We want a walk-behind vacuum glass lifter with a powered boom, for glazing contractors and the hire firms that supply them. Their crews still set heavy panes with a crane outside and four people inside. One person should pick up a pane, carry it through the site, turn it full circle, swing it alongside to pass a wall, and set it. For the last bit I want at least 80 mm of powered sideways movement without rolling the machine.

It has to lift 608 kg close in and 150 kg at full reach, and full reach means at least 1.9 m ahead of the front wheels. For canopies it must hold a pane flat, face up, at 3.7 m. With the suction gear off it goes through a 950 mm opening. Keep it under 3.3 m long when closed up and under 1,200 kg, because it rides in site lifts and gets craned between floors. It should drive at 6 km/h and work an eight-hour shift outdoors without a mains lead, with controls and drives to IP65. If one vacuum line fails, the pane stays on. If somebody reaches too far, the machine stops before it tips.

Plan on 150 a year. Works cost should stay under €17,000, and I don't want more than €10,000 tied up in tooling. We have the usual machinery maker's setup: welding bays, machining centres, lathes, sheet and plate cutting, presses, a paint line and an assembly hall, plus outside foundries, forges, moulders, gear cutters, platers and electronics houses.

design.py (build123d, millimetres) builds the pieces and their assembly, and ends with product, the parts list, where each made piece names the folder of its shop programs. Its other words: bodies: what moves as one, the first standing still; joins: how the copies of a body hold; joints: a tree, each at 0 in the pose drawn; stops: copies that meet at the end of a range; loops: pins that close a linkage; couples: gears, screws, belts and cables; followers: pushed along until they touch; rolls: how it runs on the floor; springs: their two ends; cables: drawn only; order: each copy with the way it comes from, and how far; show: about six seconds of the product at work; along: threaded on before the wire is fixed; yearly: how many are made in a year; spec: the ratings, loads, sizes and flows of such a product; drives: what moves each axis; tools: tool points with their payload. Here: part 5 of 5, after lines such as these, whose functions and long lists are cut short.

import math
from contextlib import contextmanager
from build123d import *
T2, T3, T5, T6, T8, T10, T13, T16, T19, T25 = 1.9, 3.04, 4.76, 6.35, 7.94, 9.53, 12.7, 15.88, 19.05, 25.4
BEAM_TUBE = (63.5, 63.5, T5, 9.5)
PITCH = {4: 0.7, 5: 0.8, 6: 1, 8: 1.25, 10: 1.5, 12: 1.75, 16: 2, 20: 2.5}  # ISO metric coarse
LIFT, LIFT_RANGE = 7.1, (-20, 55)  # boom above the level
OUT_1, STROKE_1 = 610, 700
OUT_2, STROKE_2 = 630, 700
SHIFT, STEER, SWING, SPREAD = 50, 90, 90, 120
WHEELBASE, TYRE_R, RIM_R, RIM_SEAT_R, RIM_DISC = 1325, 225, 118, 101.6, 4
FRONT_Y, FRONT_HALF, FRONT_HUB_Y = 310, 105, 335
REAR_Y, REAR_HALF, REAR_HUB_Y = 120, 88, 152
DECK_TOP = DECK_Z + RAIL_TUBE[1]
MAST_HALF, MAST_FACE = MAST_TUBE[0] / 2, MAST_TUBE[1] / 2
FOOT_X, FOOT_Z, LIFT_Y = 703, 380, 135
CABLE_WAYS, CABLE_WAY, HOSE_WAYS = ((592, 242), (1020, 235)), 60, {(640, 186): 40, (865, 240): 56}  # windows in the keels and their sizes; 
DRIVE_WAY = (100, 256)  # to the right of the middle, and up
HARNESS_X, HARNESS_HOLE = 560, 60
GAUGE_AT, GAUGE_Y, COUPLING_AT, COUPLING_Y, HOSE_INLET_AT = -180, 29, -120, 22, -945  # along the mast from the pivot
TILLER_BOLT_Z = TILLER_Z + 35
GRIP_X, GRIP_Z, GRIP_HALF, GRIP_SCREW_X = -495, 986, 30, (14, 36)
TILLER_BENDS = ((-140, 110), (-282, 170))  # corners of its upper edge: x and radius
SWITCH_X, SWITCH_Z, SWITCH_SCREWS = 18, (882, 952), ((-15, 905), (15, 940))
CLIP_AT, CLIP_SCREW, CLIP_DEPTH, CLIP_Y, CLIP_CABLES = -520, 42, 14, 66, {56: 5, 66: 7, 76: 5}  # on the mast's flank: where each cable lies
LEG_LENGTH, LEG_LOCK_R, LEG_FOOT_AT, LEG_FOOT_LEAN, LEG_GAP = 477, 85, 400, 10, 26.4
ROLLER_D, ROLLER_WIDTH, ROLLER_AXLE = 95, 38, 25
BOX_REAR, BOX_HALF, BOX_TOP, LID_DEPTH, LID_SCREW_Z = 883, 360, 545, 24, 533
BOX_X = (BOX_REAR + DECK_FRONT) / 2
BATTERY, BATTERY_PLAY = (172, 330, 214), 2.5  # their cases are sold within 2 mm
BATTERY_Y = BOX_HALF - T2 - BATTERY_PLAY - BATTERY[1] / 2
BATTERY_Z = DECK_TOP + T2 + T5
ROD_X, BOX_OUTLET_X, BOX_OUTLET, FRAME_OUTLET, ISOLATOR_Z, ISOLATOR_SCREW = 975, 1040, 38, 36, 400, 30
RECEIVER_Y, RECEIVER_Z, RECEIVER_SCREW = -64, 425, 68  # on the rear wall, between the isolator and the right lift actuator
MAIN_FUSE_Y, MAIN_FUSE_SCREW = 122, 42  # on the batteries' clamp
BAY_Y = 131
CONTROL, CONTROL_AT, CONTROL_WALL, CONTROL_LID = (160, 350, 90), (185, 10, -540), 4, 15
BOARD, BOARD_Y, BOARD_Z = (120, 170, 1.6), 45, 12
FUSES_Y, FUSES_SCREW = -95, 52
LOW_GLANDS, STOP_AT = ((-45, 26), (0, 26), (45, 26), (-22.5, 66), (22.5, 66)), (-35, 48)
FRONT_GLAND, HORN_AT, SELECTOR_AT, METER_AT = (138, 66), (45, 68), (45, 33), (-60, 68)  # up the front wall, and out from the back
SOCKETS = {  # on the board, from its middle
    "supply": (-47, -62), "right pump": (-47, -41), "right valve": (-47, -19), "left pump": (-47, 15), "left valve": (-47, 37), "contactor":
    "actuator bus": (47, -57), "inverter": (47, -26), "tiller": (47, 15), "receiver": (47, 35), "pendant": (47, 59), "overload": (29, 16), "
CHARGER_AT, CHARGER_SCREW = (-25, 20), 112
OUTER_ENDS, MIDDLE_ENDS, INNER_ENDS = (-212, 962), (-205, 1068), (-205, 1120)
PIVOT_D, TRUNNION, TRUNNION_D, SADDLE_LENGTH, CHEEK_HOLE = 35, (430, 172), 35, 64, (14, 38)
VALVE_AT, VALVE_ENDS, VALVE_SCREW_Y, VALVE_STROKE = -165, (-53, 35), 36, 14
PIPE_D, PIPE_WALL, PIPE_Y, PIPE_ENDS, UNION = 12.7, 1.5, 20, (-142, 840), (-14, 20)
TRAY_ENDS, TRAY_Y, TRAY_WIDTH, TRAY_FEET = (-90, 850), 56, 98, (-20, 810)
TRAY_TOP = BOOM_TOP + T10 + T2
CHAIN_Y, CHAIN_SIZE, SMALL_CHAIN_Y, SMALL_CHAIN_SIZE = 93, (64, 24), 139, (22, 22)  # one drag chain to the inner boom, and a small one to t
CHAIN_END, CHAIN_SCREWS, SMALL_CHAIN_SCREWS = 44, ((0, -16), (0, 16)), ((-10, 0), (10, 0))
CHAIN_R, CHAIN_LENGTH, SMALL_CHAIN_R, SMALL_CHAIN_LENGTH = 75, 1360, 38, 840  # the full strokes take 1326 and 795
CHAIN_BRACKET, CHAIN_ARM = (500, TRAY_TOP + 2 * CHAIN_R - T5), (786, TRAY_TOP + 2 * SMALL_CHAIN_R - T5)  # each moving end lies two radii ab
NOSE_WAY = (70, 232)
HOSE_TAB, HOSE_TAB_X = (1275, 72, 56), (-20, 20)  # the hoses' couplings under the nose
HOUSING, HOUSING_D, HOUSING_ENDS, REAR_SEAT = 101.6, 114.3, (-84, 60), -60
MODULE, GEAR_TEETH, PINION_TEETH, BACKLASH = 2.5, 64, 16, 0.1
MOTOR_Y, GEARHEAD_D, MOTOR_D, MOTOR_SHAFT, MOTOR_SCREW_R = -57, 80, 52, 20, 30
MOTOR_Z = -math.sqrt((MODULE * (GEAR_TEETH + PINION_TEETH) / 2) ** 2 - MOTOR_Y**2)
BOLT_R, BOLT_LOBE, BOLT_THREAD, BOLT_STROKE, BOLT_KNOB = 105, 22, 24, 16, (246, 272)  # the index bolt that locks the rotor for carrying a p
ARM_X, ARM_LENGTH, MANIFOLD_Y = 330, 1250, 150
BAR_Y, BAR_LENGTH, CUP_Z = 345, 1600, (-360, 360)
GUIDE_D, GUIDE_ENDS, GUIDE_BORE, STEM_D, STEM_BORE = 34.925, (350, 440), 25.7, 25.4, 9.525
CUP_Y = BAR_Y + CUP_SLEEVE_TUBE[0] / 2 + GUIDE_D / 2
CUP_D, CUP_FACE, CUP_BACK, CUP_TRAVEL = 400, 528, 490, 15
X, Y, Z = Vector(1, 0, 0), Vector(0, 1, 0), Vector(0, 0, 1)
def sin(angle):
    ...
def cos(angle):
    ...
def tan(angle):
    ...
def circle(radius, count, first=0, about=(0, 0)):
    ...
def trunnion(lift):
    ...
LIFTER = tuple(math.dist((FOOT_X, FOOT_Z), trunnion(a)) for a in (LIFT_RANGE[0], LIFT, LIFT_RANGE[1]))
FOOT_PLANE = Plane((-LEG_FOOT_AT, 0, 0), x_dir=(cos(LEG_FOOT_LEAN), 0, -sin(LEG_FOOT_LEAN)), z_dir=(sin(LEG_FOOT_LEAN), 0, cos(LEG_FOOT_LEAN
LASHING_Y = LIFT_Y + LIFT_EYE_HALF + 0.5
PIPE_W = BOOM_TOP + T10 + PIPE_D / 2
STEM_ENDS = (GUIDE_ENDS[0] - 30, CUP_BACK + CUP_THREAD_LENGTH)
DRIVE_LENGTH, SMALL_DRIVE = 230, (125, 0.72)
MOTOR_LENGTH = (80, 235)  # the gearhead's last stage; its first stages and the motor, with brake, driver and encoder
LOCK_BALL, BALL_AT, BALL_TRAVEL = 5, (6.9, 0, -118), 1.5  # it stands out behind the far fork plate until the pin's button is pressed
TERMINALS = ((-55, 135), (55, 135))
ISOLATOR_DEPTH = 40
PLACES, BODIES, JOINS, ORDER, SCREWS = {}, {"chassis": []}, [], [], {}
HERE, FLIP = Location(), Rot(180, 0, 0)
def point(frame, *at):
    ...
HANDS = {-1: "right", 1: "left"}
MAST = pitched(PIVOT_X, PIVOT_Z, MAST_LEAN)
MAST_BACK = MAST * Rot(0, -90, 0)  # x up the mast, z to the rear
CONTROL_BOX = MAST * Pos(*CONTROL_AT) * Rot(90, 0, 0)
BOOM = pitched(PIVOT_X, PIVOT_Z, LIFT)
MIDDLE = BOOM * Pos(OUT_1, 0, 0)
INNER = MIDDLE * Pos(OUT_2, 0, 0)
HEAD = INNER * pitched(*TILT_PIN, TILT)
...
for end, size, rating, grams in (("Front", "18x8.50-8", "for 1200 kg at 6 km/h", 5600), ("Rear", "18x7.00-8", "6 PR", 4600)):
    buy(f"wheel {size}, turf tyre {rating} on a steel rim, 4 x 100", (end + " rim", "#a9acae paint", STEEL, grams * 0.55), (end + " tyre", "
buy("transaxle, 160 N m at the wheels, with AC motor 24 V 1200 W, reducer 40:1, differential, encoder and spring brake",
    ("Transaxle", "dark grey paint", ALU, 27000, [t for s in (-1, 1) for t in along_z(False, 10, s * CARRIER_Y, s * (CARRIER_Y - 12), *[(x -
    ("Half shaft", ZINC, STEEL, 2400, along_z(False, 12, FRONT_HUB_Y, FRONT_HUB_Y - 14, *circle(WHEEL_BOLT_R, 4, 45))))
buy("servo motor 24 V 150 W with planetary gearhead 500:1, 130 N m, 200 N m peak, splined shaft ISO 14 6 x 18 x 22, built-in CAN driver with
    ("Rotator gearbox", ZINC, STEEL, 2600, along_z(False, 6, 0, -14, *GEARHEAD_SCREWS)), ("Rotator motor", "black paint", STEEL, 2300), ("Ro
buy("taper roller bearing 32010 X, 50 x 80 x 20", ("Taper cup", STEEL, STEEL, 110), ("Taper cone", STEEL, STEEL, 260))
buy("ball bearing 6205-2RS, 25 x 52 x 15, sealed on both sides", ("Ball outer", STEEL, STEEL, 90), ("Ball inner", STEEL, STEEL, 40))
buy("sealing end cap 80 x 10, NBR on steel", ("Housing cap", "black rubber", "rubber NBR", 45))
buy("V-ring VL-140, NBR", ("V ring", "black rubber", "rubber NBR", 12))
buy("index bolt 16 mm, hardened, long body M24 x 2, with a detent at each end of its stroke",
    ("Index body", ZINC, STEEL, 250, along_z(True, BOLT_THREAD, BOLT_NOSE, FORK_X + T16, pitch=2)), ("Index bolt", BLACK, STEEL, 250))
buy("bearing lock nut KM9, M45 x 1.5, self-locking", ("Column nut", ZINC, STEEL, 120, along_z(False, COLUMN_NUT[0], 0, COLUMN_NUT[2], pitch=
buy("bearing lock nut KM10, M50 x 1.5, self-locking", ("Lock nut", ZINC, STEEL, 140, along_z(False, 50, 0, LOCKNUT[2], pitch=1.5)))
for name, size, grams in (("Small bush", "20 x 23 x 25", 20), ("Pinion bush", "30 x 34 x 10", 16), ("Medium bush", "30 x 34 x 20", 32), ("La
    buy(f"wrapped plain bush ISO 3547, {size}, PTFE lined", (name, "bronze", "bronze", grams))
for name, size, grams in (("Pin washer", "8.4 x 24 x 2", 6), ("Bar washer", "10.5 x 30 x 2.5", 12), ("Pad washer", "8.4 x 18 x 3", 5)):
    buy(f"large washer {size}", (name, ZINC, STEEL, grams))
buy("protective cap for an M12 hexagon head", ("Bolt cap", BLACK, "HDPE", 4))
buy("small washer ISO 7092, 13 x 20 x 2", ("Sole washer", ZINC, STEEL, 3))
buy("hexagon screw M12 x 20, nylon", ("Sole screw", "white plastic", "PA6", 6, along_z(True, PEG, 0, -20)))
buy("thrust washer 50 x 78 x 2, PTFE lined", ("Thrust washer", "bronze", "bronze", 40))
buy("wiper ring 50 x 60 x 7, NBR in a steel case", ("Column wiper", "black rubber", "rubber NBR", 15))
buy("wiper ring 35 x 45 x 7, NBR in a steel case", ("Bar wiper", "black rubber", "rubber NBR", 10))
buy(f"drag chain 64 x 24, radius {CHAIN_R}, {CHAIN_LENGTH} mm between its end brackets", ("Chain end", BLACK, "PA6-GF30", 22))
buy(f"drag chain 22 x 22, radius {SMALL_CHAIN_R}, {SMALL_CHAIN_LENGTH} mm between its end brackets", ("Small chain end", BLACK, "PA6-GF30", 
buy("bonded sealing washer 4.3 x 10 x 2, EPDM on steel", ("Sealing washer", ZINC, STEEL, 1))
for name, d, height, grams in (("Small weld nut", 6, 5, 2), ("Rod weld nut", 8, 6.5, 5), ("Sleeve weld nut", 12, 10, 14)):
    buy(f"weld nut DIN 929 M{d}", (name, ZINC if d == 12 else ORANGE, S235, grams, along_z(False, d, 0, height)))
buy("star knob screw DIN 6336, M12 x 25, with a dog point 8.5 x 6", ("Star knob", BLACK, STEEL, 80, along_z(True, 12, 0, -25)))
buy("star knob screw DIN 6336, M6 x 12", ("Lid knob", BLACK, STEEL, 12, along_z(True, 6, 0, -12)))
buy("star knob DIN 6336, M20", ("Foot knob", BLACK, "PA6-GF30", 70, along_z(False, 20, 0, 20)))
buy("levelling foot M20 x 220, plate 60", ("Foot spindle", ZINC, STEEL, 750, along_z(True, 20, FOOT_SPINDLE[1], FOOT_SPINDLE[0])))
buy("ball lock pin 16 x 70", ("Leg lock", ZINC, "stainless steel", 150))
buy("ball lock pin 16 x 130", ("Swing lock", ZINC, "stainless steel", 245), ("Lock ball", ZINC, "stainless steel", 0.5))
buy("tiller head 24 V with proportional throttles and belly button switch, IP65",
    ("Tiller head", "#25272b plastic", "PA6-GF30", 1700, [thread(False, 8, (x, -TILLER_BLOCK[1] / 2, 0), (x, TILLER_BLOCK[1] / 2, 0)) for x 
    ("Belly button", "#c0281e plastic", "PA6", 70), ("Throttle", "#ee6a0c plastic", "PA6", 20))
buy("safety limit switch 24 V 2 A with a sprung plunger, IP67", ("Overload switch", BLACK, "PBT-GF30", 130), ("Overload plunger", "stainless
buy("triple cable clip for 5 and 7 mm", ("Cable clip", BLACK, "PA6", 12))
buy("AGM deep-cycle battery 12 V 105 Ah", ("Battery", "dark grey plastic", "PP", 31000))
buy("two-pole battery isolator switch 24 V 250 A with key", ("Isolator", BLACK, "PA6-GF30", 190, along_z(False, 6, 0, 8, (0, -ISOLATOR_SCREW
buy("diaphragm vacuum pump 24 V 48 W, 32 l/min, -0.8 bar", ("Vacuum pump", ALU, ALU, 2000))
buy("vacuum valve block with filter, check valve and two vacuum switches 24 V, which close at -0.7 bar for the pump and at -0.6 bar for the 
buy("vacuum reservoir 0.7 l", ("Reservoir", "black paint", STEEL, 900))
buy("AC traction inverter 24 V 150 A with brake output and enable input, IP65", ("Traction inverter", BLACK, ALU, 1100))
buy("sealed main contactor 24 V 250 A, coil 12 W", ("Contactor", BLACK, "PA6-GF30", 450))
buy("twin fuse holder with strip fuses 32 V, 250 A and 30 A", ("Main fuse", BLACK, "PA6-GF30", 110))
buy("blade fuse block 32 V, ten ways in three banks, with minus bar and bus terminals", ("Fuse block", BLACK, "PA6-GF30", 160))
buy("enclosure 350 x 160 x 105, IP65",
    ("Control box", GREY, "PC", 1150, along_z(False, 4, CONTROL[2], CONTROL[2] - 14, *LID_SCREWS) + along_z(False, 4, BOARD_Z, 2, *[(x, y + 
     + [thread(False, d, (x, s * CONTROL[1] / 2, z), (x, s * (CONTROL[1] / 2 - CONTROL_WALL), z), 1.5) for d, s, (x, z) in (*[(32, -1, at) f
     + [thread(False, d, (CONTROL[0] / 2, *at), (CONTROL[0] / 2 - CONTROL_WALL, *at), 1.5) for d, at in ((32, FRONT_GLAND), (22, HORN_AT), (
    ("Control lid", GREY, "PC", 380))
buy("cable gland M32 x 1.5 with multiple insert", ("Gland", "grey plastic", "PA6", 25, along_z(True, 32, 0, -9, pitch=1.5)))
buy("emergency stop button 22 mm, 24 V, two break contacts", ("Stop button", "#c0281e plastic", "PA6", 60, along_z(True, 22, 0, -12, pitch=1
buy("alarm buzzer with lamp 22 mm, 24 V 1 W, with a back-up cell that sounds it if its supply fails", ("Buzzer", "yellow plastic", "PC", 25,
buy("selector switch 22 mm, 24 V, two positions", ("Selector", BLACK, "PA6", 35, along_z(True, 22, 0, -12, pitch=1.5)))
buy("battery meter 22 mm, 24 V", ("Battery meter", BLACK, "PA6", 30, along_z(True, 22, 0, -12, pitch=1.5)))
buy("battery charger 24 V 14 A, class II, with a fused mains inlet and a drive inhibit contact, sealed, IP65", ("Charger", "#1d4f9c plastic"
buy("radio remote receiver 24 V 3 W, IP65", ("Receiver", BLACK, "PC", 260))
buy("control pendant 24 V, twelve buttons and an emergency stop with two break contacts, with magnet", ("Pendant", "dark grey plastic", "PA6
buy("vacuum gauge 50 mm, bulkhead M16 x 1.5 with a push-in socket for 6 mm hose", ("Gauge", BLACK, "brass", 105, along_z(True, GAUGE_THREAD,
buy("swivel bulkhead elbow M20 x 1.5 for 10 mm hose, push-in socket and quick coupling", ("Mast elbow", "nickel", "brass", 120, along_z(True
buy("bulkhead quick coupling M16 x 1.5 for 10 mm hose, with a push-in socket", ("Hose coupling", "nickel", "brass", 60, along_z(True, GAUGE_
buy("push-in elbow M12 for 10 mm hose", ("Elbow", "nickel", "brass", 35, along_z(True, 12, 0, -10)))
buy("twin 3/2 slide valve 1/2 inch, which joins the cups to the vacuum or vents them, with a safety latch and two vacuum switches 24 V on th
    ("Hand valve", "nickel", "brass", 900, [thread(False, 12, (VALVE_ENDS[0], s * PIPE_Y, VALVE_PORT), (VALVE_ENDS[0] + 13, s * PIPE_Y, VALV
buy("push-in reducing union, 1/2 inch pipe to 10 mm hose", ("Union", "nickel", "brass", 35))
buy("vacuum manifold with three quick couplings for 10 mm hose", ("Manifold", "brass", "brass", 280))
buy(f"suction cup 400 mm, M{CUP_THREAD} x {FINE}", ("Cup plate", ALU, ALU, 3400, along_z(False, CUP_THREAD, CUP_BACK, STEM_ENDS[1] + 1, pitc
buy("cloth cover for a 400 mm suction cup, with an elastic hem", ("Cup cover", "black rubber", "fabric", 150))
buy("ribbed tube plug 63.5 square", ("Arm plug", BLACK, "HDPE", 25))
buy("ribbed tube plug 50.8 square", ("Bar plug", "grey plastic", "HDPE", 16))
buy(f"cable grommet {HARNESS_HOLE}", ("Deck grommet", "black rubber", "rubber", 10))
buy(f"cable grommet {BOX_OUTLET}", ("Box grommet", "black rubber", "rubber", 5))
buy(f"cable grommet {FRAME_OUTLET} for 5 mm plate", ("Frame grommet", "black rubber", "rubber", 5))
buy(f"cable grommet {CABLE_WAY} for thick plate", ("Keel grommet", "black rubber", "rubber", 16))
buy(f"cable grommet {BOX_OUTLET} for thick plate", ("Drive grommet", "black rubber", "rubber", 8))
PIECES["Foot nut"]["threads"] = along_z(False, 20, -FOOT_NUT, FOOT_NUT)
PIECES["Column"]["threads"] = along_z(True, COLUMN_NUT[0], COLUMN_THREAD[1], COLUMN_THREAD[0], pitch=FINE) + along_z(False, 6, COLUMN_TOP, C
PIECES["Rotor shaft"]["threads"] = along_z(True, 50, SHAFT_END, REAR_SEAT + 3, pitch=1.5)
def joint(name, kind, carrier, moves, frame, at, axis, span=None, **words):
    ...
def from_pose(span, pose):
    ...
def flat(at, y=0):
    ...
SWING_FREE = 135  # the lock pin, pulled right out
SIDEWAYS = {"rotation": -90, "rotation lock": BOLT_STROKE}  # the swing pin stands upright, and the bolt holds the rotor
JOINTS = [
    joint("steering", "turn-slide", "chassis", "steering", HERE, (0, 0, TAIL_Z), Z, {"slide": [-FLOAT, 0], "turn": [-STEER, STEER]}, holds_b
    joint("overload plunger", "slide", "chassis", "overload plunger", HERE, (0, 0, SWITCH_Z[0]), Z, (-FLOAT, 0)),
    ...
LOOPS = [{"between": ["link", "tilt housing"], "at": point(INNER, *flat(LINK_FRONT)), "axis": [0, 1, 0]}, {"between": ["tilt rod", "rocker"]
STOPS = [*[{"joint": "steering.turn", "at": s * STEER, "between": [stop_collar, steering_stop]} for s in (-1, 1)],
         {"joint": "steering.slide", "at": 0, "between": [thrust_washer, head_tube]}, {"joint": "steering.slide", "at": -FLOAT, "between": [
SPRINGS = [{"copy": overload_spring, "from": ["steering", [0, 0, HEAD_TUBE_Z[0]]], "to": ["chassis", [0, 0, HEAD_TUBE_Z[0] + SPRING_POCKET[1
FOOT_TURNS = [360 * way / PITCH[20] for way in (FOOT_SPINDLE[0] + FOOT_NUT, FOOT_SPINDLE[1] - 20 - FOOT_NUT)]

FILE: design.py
for hand, name in HANDS.items():
    frame = LEGS[hand]
    JOINTS += [
        joint(f"{name} front wheel", "hinge", "carrier", f"{name} front wheel", HERE, (WHEELBASE, hand * FRONT_Y, TYRE_R), Y),
        joint(f"{name} rear wheel", "hinge", "steering", f"{name} rear wheel", HERE, (0, hand * REAR_Y, TYRE_R), Y),
        joint(f"{name} lifter", "hinge", "chassis", f"{name} lifter", HERE, (FOOT_X, hand * LIFT_Y, FOOT_Z), -Y),
        joint(f"{name} lift rod", "slide", f"{name} lifter", f"{name} lift rod", HERE, flat(trunnion(LIFT), hand * LIFT_Y), Vector(cos(LIFT_LINE), 0, sin(LIFT_LINE)), from_pose(LIFTER[::2], LIFTER[1])),
        joint(f"{name} lashing plate", "hinge", "boom", f"{name} lashing plate", BOOM, flat(TRUNNION, hand * (LASHING_Y + T10 / 2)), Y, slack=True),
        joint(f"{name} leg lock", "slide", "chassis", f"{name} leg lock", frame, (-LEG_LOCK_R, 0, 0), Z, (0, 75), comes_out=True),
        joint(f"{name} stabiliser", "hinge", "chassis", f"{name} stabiliser", frame, (0, 0, 0), -hand * Z, (0, SPREAD), after={f"{name} leg lock": 75}, holds_by=[leg_locks[hand], legs[hand]]),
        joint(f"{name} roller", "hinge", f"{name} stabiliser", f"{name} roller", frame, (-LEG_LENGTH - ROLLER_WIDTH, 0, 0), X),
        joint(f"{name} foot", "screw", f"{name} stabiliser", f"{name} foot", frame, (-LEG_FOOT_AT, 0, 0), -FOOT_PLANE.z_dir, FOOT_TURNS, pitch=PITCH[20]),
    ]
    k = 1 if hand < 0 else 2
    STOPS += [{"joint": f"{name} stabiliser", "at": SPREAD, "between": [legs[hand], leg_stops[hand]]},
              *[{"joint": f"{name} foot", "at": at, "between": [f"{piece}-{k}", f"Foot nut-{k}"]} for at, piece in zip(FOOT_TURNS, ("Foot spindle", "Foot knob"))]]
    LOOPS.append({"between": [f"{name} lift rod", "boom"], "at": list(flat(trunnion(LIFT), hand * LIFT_Y)), "axis": [0, 1, 0]})
for name, (y, z, stem_guide, stem_washer, spring, plate) in cups.items():
    JOINTS.append(joint(name, "slide", "yoke", name, HEAD, (GUIDE_ENDS[1], y, z), -X, (0, CUP_TRAVEL)))
    STOPS += [{"joint": name, "at": 0, "between": [stem_washer, stem_guide]}, {"joint": name, "at": CUP_TRAVEL, "between": [plate, stem_guide]}]
    SPRINGS.append({"copy": spring, "from": ["yoke", point(HEAD, GUIDE_ENDS[1], y, z)], "to": [name, point(HEAD, CUP_BACK, y, z)]})

# ---------------------------------------------------------------- cables and hoses

CABLES = []
SHEATH, PLUS, PALE, HOSE = "black rubber", "#b3201c rubber", "#dcdcd6 plastic", {-1: "#27379b rubber", 1: "#b3203c rubber"}


def on_way(body, frame, *points):
    """Corners of a cable's way that a body carries; a fourth number is the radius of a wide bend."""
    return [(body, Vector(point(frame, *at[:3])), at[3] if len(at) > 3 else 0) for at in points]


def fixed(*points):
    return on_way("chassis", HERE, *points)


def lead(d, finish, *corners):
    """A cable that runs straight between its corners, and rounds each with its own radius, or else with one of 3.2 diameters."""
    ways = [(b[1] - a[1]).normalized() for a, b in zip(corners, corners[1:])]
    through = [(corners[0][0], corners[0][1], ways[0])]
    for (body, at, radius), before, after in zip(corners[1:-1], ways, ways[1:]):
        half, radius = before.get_angle(after) / 2, radius or 3.2 * d
        if half < 2:
            through.append((body, at, (before + after).normalized()))
            continue
        through.append((body, at - before * (radius * tan(half)), before))
        through += [(body, at + (after - before).normalized() * (radius / cos(half) - radius), (before + after).normalized())] * (half > 25)
        through.append((body, at + after * (radius * tan(half)), after))
    through.append((corners[-1][0], corners[-1][1], ways[-1]))
    through = [after for before, after in zip([None, *through], through) if not before or (after[1] - before[1]).length > 0.1]  # two bends that meet share a point
    CABLES.append({"d": d, "finish": finish, "through": [[body, [round(v, 2) for v in at], [round(v, 4) for v in way]] for body, at, way in through]})


def in_box(*points):
    return on_way("chassis", CONTROL_BOX, *points)


def socket(name, level):
    """Along the control box at a level, and down into a plug on the board."""
    x, y = SOCKETS[name]
    return in_box((x, y + BOARD_Y, level), (x, y + BOARD_Y, BOARD_Z + BOARD[2] + 10))


def into_box(gland, spot, to=None, below=60):
    """Up through a low gland, at a spot of its insert, to a socket or else to the fuse block."""
    x, z = (a + b for a, b in zip(LOW_GLANDS[gland], spot))
    inside = in_box((x, -CONTROL[1] / 2 - below, z), (x, -CONTROL[1] / 2 + 22, z))
    return inside + (socket(to, z) if to else in_box((0.8 * x, FUSES_Y - 25, z + 3)))


def out_of_deck(hand, lane):
    """From a side bay through the keel, and up through the deck's grommet; each lane has its own spot in both."""
    (x, z), (a, b) = CABLE_WAYS[0], ((-8, 13), (3, 13), (-9, 2), (1, 2), (10, 2))[lane]
    rise = (HARNESS_X + a * 1.4, hand * (6 + b * 0.8))
    return fixed((x + a + 12, hand * 98, z + b - 4), (*rise, z + b - 8), (*rise, DECK_TOP + 35))


def under_cover(hand, y, *xs):
    return fixed(*[(x, hand * y, DECK_TOP - 14) for x in xs])


def drive_gland(body, piece, k=0, long=DRIVE_LENGTH, size=1.0, out=45):
    """The last stretch into an actuator's drive."""
    return on_way(body, PLACES[piece][k], (long + 36 + out, 0, 62 * size), (long + 36, 0, 62 * size))


# Batteries, main fuse, isolator, contactor, inverter and drive motor
POST_Y, POST_Z, REAR_POST, FRONT_POST = BATTERY_Y - TERMINALS[0][1], BATTERY_Z + BATTERY[2] + 17, *[BOX_X + x for x, _ in TERMINALS]

ISOLATOR_BACK, (way_y, way_z) = BOX_REAR + ISOLATOR_DEPTH, DRIVE_WAY
lead(11, SHEATH, *fixed((REAR_POST, -POST_Y, POST_Z), (REAR_POST, POST_Y, POST_Z)))
lead(11, PLUS, *fixed((FRONT_POST, POST_Y, POST_Z), (FRONT_POST, MAIN_FUSE_Y + 18, POST_Z), (ROD_X + 20, MAIN_FUSE_Y + 18, POST_Z)))
lead(11, PLUS, *fixed((ROD_X + 10, MAIN_FUSE_Y - 34, POST_Z + 2), (1013, 11, POST_Z + 2), (1013, 11, ISOLATOR_Z + 8), (ISOLATOR_BACK, 11, ISOLATOR_Z + 8)))
lead(11, PLUS, *fixed((ISOLATOR_BACK, 11, ISOLATOR_Z - 8), (BOX_OUTLET_X + 3, 8, ISOLATOR_Z - 8), (BOX_OUTLET_X + 3, 8, 236), (1028, 147, 240), (945, 147, 255)))
lead(11, SHEATH, *fixed((FRONT_POST, -POST_Y, POST_Z), (BOX_OUTLET_X + 3, -8, POST_Z), (BOX_OUTLET_X + 3, -8, 236), (1025, -106, 217)))
lead(11, PLUS, *fixed((945, 115, 255), (1008, 112, 255), (1005, -106, 217)))
lead(6, PLUS, *fixed((ROD_X - 12, MAIN_FUSE_Y - 34, POST_Z + 2), (948, 40, POST_Z + 2), (948, -9, POST_Z + 2), (948, -9, ISOLATOR_Z + 8), (ISOLATOR_BACK, -9, ISOLATOR_Z + 8)))
lead(14, SHEATH, *fixed((965, -106, 212), (965, -way_y, way_z + 6), (1135, -way_y, way_z + 6)), *on_way("carrier", HERE, (1158, -118, 368), (1246, -118, 398), (1248, -40, 398)))
lead(7, SHEATH, *fixed((1000, -160, 216), (1000, -160, way_z - 6), (1040, -way_y - 7, way_z - 6), (1145, -way_y - 7, way_z - 6)), *on_way("carrier", HERE, (1170, -118, 356), (1246, -112, 383), (1248, -40, 383)))

# From the deck to the control box
SPOTS = {3: circle(6, 3, 90), 4: circle(6.5, 4, 45), 6: circle(8, 6)}
lead(8, PLUS, *fixed((ISOLATOR_BACK, -9, ISOLATOR_Z - 8), (ROD_X, -14, ISOLATOR_Z - 14), (BOX_OUTLET_X - 9, -1, ISOLATOR_Z - 22), (BOX_OUTLET_X - 9, 0, 248), (1022, 98, 250)), *under_cover(1, 164, 1000, 720), *out_of_deck(1, 1), *into_box(2, SPOTS[3][0]))
lead(10, PLUS, *fixed((945, 115, 255), (920, 100, DECK_TOP - 14)), *under_cover(1, 90, 690), *out_of_deck(1, 0), *into_box(2, SPOTS[3][1]))
lead(10, SHEATH, *fixed((1025, -106, 217), (1035, -135, DECK_TOP - 14)), *under_cover(-1, 90, 690), *out_of_deck(-1, 0), *into_box(2, SPOTS[3][2]))
lead(7, SHEATH, *drive_gland("chassis", "Shift drive", 0, *SMALL_DRIVE, 32)[::-1], *fixed((1112, -88, 335), (1112, -way_y + 7, way_z - 6), (1040, -way_y + 7, way_z - 6)),
     *under_cover(-1, 80, 960, 680), *out_of_deck(-1, 1), *into_box(1, SPOTS[4][0]))
lead(5, SHEATH, *fixed((920, BAY_Y + 20, 215), (908, BAY_Y + 45, 240)), *under_cover(1, 180, 880, 700), *under_cover(1, 150, 630), *out_of_deck(1, 4), *into_box(3, SPOTS[6][0], "contactor"))
lead(5, SHEATH, *fixed((970, -160, 216)), *under_cover(-1, 160, 970, 720), *out_of_deck(-1, 4), *into_box(3, SPOTS[6][1], "inverter"))
for k, (hand, name) in enumerate(HANDS.items()):
    lead(5, SHEATH, *fixed((748, hand * 118, 190), (715, hand * 118, 190), (675, hand * 92, 236)), *out_of_deck(hand, 2), *into_box(3, SPOTS[6][2 + k], f"{name} pump"))
    lead(5, SHEATH, *fixed((616, hand * BAY_Y - 12, 224), (592, hand * BAY_Y - 12, 226)), *out_of_deck(hand, 3)[1:], *into_box(3, SPOTS[6][4 + k], f"{name} valve"))
    drive = PLACES["Lift drive"][k]
    lead(8, SHEATH, *drive_gland(f"{name} lifter", "Lift drive", k, out=35)[::-1], *on_way(f"{name} lifter", drive, (301, hand * 58, 50), (110, hand * 58, 30)),
         *fixed((680, hand * 62, 385), (600, hand * 22 - 16, 372)), *into_box(1, SPOTS[4][1 + k], below=80))

# In and round the control box
lead(7, SHEATH, *in_box((CHARGER_AT[0], CHARGER_AT[1] - CHARGER_SCREW + 10, -35), (CHARGER_AT[0], -CONTROL[1] / 2 - 60, -35)), *into_box(1, SPOTS[4][3]))
lead(4, SHEATH, *in_box((20, FUSES_Y + 12, BOARD_Z + 32), (20, FUSES_Y + 12, 56)), *socket("charger", 56))
lead(5, SHEATH, *fixed((BOX_REAR - 25, RECEIVER_Y, RECEIVER_Z - RECEIVER_SCREW + 10), (BOX_REAR - 25, RECEIVER_Y, DECK_TOP + 6), (820, -196, DECK_TOP + 6), (620, -196, DECK_TOP + 6)), *into_box(4, SPOTS[4][0], "receiver", 50))
lead(6, PLUS, *in_box((-30, FUSES_Y + 12, BOARD_Z + 32), (-30, FUSES_Y + 12, 66)), *socket("supply", 66))
lead(5, SHEATH, *in_box((30, FUSES_Y + 12, BOARD_Z + 32), (30, FUSES_Y + 12, 62)), *socket("actuator bus", 62))
lead(5, SHEATH, *in_box((STOP_AT[0], CONTROL[1] / 2 - 40, STOP_AT[1])), *socket("stop", STOP_AT[1]))
lead(4, SHEATH, *in_box((CONTROL[0] / 2 - 30, *HORN_AT), (SOCKETS["buzzer"][0], *HORN_AT)), *socket("buzzer", HORN_AT[1]))
lead(4, SHEATH, *in_box((CONTROL[0] / 2 - 22, *SELECTOR_AT), (CONTROL[0] / 2 - 30, SELECTOR_AT[0] - 1, SELECTOR_AT[1] + 8)), *socket("selector", SELECTOR_AT[1] + 12))
lead(4, SHEATH, *in_box((CONTROL[0] / 2 - 20, *METER_AT), (10, *METER_AT), (10, FUSES_Y, METER_AT[1]), (10, FUSES_Y, BOARD_Z + 32)))
droop = [*fixed((20, -120, 935), (130, -122, 730, 200), (400, -122, 700, 250)), *in_box((CONTROL[0] / 2 + 72, FRONT_GLAND[0], 136))]
lead(8, SHEATH, *on_way("boom", BOOM * HOLDER, (155, 26, 14), (195, 26, 14)), *droop,
     *in_box((CONTROL[0] / 2 + 62, *FRONT_GLAND), (SOCKETS["pendant"][0], *FRONT_GLAND)), *socket("pendant", 0)[1:])
lead(22, PALE, *droop)  # the pendant cable's spiral wrap

# Tiller head, overload switch and the hand valve's vacuum switches: down the mast's right side, behind the counterweight
beside_mast = lambda x: [*on_way("chassis", MAST, (x, -CLIP_Y, CLIP_AT + 40), (x, -CLIP_Y, -660)), *in_box((-60, -CONTROL[1] / 2 - 100 + x / 2, 80))]
lead(7, SHEATH, *on_way("steering", HERE, (GRIP_X + 48, 0, GRIP_Z), (TILLER_BENDS[1][0] - 21, 0, GRIP_Z, 140), (TILLER_BENDS[0][0] - 17, 0, TILLER_BOLT_Z, 120), (-68, 0, TILLER_BOLT_Z), (-68, 0, 726)),
     *fixed((-40, -105, 712, 40), (110, -85, 712, 60), (290, -CLIP_Y, 712, 40)), *beside_mast(66), *into_box(4, SPOTS[4][1], "tiller", 68))
lead(5, SHEATH, *fixed((0, 0, SWITCH_Z[1]), (0, 0, 980), (70, -40, 975), (110, -74, 830), (262, -76, 726)), *beside_mast(56), *into_box(4, SPOTS[4][2], "overload", 74))
lead(5, SHEATH, *on_way("boom", BOOM * VALVE, (22, -PIPE_Y - 8, 38), (22, -52, 38)), *on_way("boom", BOOM, (-240, -46, 245), (-250, -46, 90, 120), (-285, -46, -70, 70)),
     *on_way("chassis", MAST, (-100, -CLIP_Y, -240), (-70, -CLIP_Y, -330), (76, -CLIP_Y, -420)), *beside_mast(76), *into_box(4, SPOTS[4][3], "cups", 62))

# Up the mast in a conduit, along the boom, and through the drag chains
CHAIN_LOW = TRAY_TOP + 13
CHAIN_HIGH, SMALL_CHAIN_HIGH = CHAIN_LOW + 2 * CHAIN_R, CHAIN_LOW + 2 * SMALL_CHAIN_R


def conduit(dx=0, dy=0):
    """It bows out beside the mast and is 440 long, of which the boom fully up takes 396."""
    return [*on_way("chassis", MAST, (99 + dx, -28 + dy, -335), (99 + dx, -28 + dy, -300, 55), (85 + dx, -165 + dy, -235, 60), (85 + dx, -165 + dy, -150, 60)),
            *on_way("boom", BOOM, (104 + dx, -47 + dy, -65, 55), (104 + dx, -47 + dy, -10))]


def beside_the_boom(k, x):
    return x, -42 - 10 * (k % 2), 73 + 10 * (k // 2)


def up_the_mast(k):
    y, (dx, dy) = -42 + 9 * k, circle(6, 4, 225)[k]
    return [*into_box(0, SPOTS[4][k], below=56 + 5 * k)[::-1], *on_way("chassis", MAST, (94, y - 22, -771 - 5 * k), (94, y, -375)), *conduit(dx, dy),
            *on_way("boom", BOOM, (*beside_the_boom(k, 94)[:2], 30), beside_the_boom(k, 94))]


def under_the_tray(k, y, lane):
    """Across under the outer tube, along its left side, and round the tray's front end into a lane of a chain."""
    x = {2: 280, 3: 294, 1: 308}[k]
    return on_way("boom", BOOM, beside_the_boom(k, x - 40), (*beside_the_boom(k, x)[:2], 82), (x + 110, y, 82), (490, y, 82), (600, y, CHAIN_LOW - 62), (700, lane, CHAIN_LOW - 62),
                  (TRAY_ENDS[1] + 40, lane, CHAIN_LOW - 62), (TRAY_ENDS[1] + 40, lane, CHAIN_LOW))


def chain_loop(y, radius, length, body, moving):
    """From the fixed end bracket round the loop, which lies where the chain's length puts it, to the moving one."""
    start, end, high = TRAY_FEET[1] - CHAIN_END / 2, moving - CHAIN_END / 2, CHAIN_LOW + 2 * radius
    x = (start + end + math.pi * radius - length) / 2 - radius
    return [*on_way("boom", BOOM, (start, y, CHAIN_LOW)), *on_way("middle boom", BOOM, (x, y, CHAIN_LOW, radius), (x, y, high, radius)), *on_way(body, BOOM, (end, y, high))]


def chain(y):
    return chain_loop(y, CHAIN_R, CHAIN_LENGTH, "inner boom", CHAIN_BRACKET[0] + OUT_1 + OUT_2)


def past_the_chain(y):
    return on_way("inner boom", INNER, (CHAIN_BRACKET[0] + 65, y, CHAIN_HIGH))


def into_nose(y, w):
    return on_way("inner boom", INNER, (880, y, w + 120, 150), (1040, y, w, 60), (INNER_ENDS[1] + 62, y, w))


way_y, way_w = NOSE_WAY
small_chain = chain_loop(SMALL_CHAIN_Y, SMALL_CHAIN_R, SMALL_CHAIN_LENGTH, "middle boom", CHAIN_ARM[0] + OUT_1)
for y in (CHAIN_Y - 20, CHAIN_Y, CHAIN_Y + 20):
    lead(CHAIN_SIZE[1], "black plastic", *chain(y))
lead(SMALL_CHAIN_SIZE[1], "black plastic", *small_chain)
lead(26, "black plastic", *conduit())
lead(8, SHEATH, *up_the_mast(0), *on_way("boom", BOOM, beside_the_boom(0, 230), (330, -42, 56), (445, -50, 45), (445, -56, -14)), *drive_gland("boom", "Lower drive", out=56))
lead(8, SHEATH, *up_the_mast(1), *under_the_tray(1, 98, SMALL_CHAIN_Y), *small_chain, *on_way("middle boom", MIDDLE, (850, SMALL_CHAIN_Y, SMALL_CHAIN_HIGH), (850, 0, 314), (330, 0, 314)), *drive_gland("middle boom", "Upper drive", out=61))
lead(8, SHEATH, *up_the_mast(2), *under_the_tray(2, 80, 105), *chain(105), *past_the_chain(105), *on_way("inner boom", INNER, (765, 80, 400)), *drive_gland("tilter", "Tilt drive", out=60))
# The rotator's cable hangs under the nose in a loop that lets the head tilt fully back
lead(7, SHEATH, *up_the_mast(3), *under_the_tray(3, 89, 115), *chain(115), *past_the_chain(115), *into_nose(way_y, way_w - 8), *on_way("inner boom", INNER, (1165, 55, 30, 40), (1130, 150, -55, 40)),
     *on_way("tilt housing", HEAD, (HOUSING_ENDS[1] - sum(MOTOR_LENGTH) + 14, MOTOR_Y, -230, 40), (HOUSING_ENDS[1] - sum(MOTOR_LENGTH) + 14, MOTOR_Y, MOTOR_Z - MOTOR_D / 2)))

# Two vacuum circuits, blue on the right and red on the left; each holds two cups that lie across from each other
PORT_Z = BEAM_TUBE[1] / 2 + 52
for hand, hose in HOSE.items():
    lead(10, hose, *fixed((848, hand * 146, 232), (735, hand * 146, 232), (695, hand * 146, 180), (654, hand * 146, 180)))
    lead(10, hose, *fixed((654, hand * 112, 168), (690, hand * 108, 168), (740, hand * 86, 215), (865 + 5 * hand, hand * 86, 240), (867.5 - hand * 26.5, hand * 25, 240)))
    for d, x, y, (at, across_mast), level, stub in ((10, 634, 7, (COUPLING_AT, COUPLING_Y), 30, 3), (6, 647, 14, (GAUGE_AT, GAUGE_Y), 43, 5)):
        lead(d, hose, *fixed((x, hand * 103, 184), (x, hand * y, 184)), *on_way("chassis", MAST_BACK, (HOSE_INLET_AT, hand * y, -MAST_FACE), (HOSE_INLET_AT + 75, hand * y, level),
             (at, hand * across_mast, level), (at, hand * across_mast, MAST_FACE - stub)))
    elbow = VALVE_AT + VALVE_ENDS[0] - 17  # the hose across the pivot hangs in a loop 460 long, of which the boom fully down takes 374
    lead(10, SHEATH, *on_way("chassis", MAST_BACK, (COUPLING_AT + 50, hand * COUPLING_Y, MAST_FACE + 17), (COUPLING_AT + 90, hand * COUPLING_Y, MAST_FACE + 17)),
         *on_way("boom", BOOM, (-300, hand * PIPE_Y, -22, 85), (-300, hand * PIPE_Y, 95, 50), (elbow, hand * PIPE_Y, 165, 50), (elbow, hand * PIPE_Y, PIPE_W - 22)))
    y, port, tab = 89.5 - 5.5 * hand, lambda k: hand * MANIFOLD_Y + 17 * k * hand, lambda up: (HOSE_TAB[0] + hand * HOSE_TAB_X[1], HOSE_TAB[1], HOSE_TAB[2] + up)
    lead(10, hose, *on_way("boom", BOOM, (PIPE_ENDS[1] + UNION[1] - 2, hand * PIPE_Y, PIPE_W), (912 - 8 * hand, hand * PIPE_Y, PIPE_W + 2), (912 - 8 * hand, y, CHAIN_LOW)), *chain(y), *past_the_chain(y),
         *into_nose(way_y + 6 * hand, way_w + 4), *on_way("inner boom", INNER, (*tab(130), 60), tab(4)))
    # From the nose it hangs in a loop that winds half a turn round the head at any tilt
    lead(10, hose, *on_way("inner boom", INNER, tab(-24), (*tab(-195), 90)),
         *on_way("yoke", HEAD, (170, hand * 330, -190, 130), (170, hand * 220, PORT_Z + 70, 80), (ARM_X, port(-1), PORT_Z + 70, 40), (ARM_X, port(-1), PORT_Z)))
    for k, (cup_hand, z) in enumerate(((-hand, CUP_Z[0]), (hand, CUP_Z[1]))):
        name, y, toward = f"{'upper' if k else 'lower'} {HANDS[cup_hand]} cup", cup_hand * CUP_Y, -math.copysign(1, z)
        bends = [(ARM_X, port(1), PORT_Z + 110, 45), (235, 0.85 * y, 150, 60)] if k else [(ARM_X, port(0), PORT_Z + 150 + 10 * hand, 90), (245 + 8 * hand, 0.55 * y, 170, 120), (190, 1.05 * y, -30, 120)]
        lead(10, hose, *on_way("yoke", HEAD, (ARM_X, port(k), PORT_Z), *bends), *on_way(name, HEAD, (STEM_ENDS[0] - 17, y, z + toward * 130, 70), (STEM_ENDS[0] - 17, y, z + toward * 28)))

product = {
    "name": "Vacuum glass lifting robot, walk-behind, with telescopic boom",
    "yearly": 150,

    "pieces": PIECES,
    "bodies": BODIES,
    "joins": JOINS,
    "joints": JOINTS,
    "stops": STOPS,
    "loops": LOOPS,
    "couples": [{"follows": "pinion", "drive": "rotation", "ratio": -GEAR_TEETH / PINION_TEETH, "between": [pinion, gear]}],
    "followers": [{"joint": "overload plunger", "between": [plunger, tappet], "toward": -1}],
    "springs": SPRINGS,
    "rolls": {"along": [1, 0, 0], "wheels": [[f"{name} {end.lower()} wheel", f"{end} tyre-{k + 1}"] for end in ("Front", "Rear") for k, name in enumerate(HANDS.values())]},
    "drives": [
        *[{"joint": f"{name} front wheel", "by": [transaxle, shaft], "rated": 80, "peak": 240, "speed": 424, "brake": True} for name, shaft in zip(HANDS.values(), half_shafts)],
        {"joint": "side shift", "by": shifter[1::2], "rated": 6000, "peak": 7500, "speed": 8, "brake": True},
        {"joint": "lift", "by": lifters[-1][1::2], "rated": 20500, "peak": 25600, "speed": 1, "brake": True},  # 2 x 25 kN on an arm of 0.41 m; the arm is 0.46 m with the boom down and 0.25 m with it up
        # The pads run greased. Even dry, at a friction of 0.3, the first stage draws in the chart's load at full reach with less than 14.3 kN
        {"joint": "telescope 1", "by": lower[1::2], "rated": 15000, "peak": 18750, "speed": 10, "brake": True},
        {"joint": "telescope 2", "by": upper[1::2], "rated": 15000, "peak": 18750, "speed": 10, "brake": True},
        # 25 kN on an arm of 0.16 m, 60 degrees forward; the arm is 0.21 m at most, and fully forward 0.10 m. At no angle does 608 kg ask more than 24.5 kN
        {"joint": "tilt", "by": tilter[1::2], "rated": 4000, "peak": 5000, "speed": 2, "brake": True},
        {"joint": "rotation", "by": [gearbox, spindle], "rated": 480, "peak": 720, "speed": 9, "brake": True},  # 130 N m, less 10 in the pinion's bushes, x 4: it turns 608 kg whose centre is 80 mm off the axis
    ],
    "tools": [{"on": main_arm, "at": point(HEAD, CUP_FACE, 0, sum(CUP_Z) / 2), "payload_kg": 608}],
    # Rails, all from two 12 V 105 Ah batteries in series:
    #   power, 24 V 250 A, through the 250 A fuse, one pole of the isolator and the contactor, on 35 mm2 cable; from there 150 A to the inverter, and 95 A on 25 mm2 to the fuse block
    #   control, 24 V 7 A, through the 30 A fuse and the isolator's other pole, on one core of 2 x 4 mm2, and a 15 A way of the fuse block to the board
    #   charging, 24 V 14 A, through a 20 A way and the other core to the batteries' side of that pole, so that they charge with the key off
    #   precharge and bus sense, 24 V 0.12 A, between the board and the power rail, through a 2 A way of the fuse block and one core to socket "actuator bus"
    #   on the board, a blade fuse each: right pump 5 A, left pump 5 A, auxiliaries 3 A, and logic 2 A, with its converter to 5 V 0.5 A
    # Drive motor: the inverter's U, V, W, on a cable of 3 x 10 mm2; its brake and encoder: the inverter, on a cable of six cores; the inverter: socket "inverter" (CAN and enable)
    # Tilt actuator and two lift actuators (16 A, fused at 20 A), two telescope actuators (13 A, 15 A), rotator (8 A, 10 A) and shift actuator (5 A, 7.5 A): each has its own driver,
    #   brake and encoder, and one cable of 2 x 2.5 mm2 with a CAN pair and its enable and extend lines from the fuse block; the signals meet socket "actuator bus"
    # Pumps (2 A): a MOSFET and a socket each, switched from the pump's own fuse by its own vacuum switch (sockets "right valve" and "left valve"); the controller has no part in it,
    #   and a broken lead lets the pump run. Nothing electric vents the cups: only the latched hand valve does
    # Buzzer: a MOSFET, switched by wire by either reservoir's alarm switch, and by a watchdog that sounds it when the controller asks for it, hangs or loses its 5 V; its own cell sounds it if its supply fails
    # The two vacuum switches on the cups' side of the hand valve: socket "cups"; the buzzer sounds, and lifting is refused, until both show vacuum
    # Load cells in the lift actuators: read by their drivers, and sent over CAN; from them and the boom's pose the controller reckons the pane's weight, and refuses to lift more than 620 kg
    # Contactor coil (0.5 A): a MOSFET and a socket. Tiller head, pendant and radio receiver: CAN and 24 V, a socket each; the selector between the last two: socket "selector"
    # Stop loop: two channels, one from 24 V and one from minus, each through a contact of the pendant's stop, then one of the box's stop button, to a force-guided relay.
    #   The two relays and the charger's inhibit contact, in series, feed RUN: the contactor's coil, the precharge and the enable inputs, so that the brakes close while the vacuum stays.
    #   A short in the pendant's cable blows the 3 A fuse or bridges one channel only, and never the box's button. The controller reads both relays' break contacts and the bus behind the contactor,
    #   and refuses to restart if one has not dropped
    # Overload switch: socket "overload"; it passes RUN on as WITHIN, which is the enable of lift, tilt, rotator and side shift, both ways, and the extend input of both telescopes.
    #   So an open switch or a broken lead leaves, by wire, only drawing in and driving; the controller reads it too
    "cables": CABLES,
    "order": ORDER,
    "show": [
        {"move": {"telescope 1": -500, "telescope 2": -500, "tilt": 25, "lift": -14, "steering.turn": 30}, "seconds": 1.2},
        {"move": {"roll": 500, "side shift": 40, "steering.turn": 0}, "seconds": 1},
        {"move": {"lift": 15, "tilt": -4, "rotation": SIDEWAYS["rotation"], "side shift": -40}, "seconds": 1.1},
        {"move": {"rotation lock": BOLT_STROKE, "lock ball": BALL_TRAVEL}, "seconds": 0.1},
        {"move": {"swing lock": SWING_FREE}, "seconds": 0.2},
        {"move": {"swing": 60}, "seconds": 0.6},
        {"move": {"swing": 0}, "seconds": 0.6},
        {"move": {"lift": 42, "telescope 1": 80, "telescope 2": 60, "tilt": 50, "swing lock": 0}, "seconds": 1.3},
        {"move": {"rotation lock": 0, "lock ball": 0}, "seconds": 0.1},
        {"move": {"lift": 0, "telescope 1": 0, "telescope 2": 0, "tilt": 0, "rotation": 0, "side shift": 0, "roll": 0}, "seconds": 1.3},
    ],
    # IP65 holds for the control box, the controls and the drives; the deck and the battery box only shelter what they hold
    "spec": {"grams": 980000, "volts": 24, "ip": 65, "run_hours": 8, "use": "building site, outdoor",
             "flows": [{"of": "air", "bar": 0.6, "in": point(HEAD, CUP_FACE - 12, y, z), "out": point(HEAD, STEM_ENDS[0] - 17, y, z - math.copysign(22, z)), "bore": 6} for y, z, *_ in cups.values()]},
}
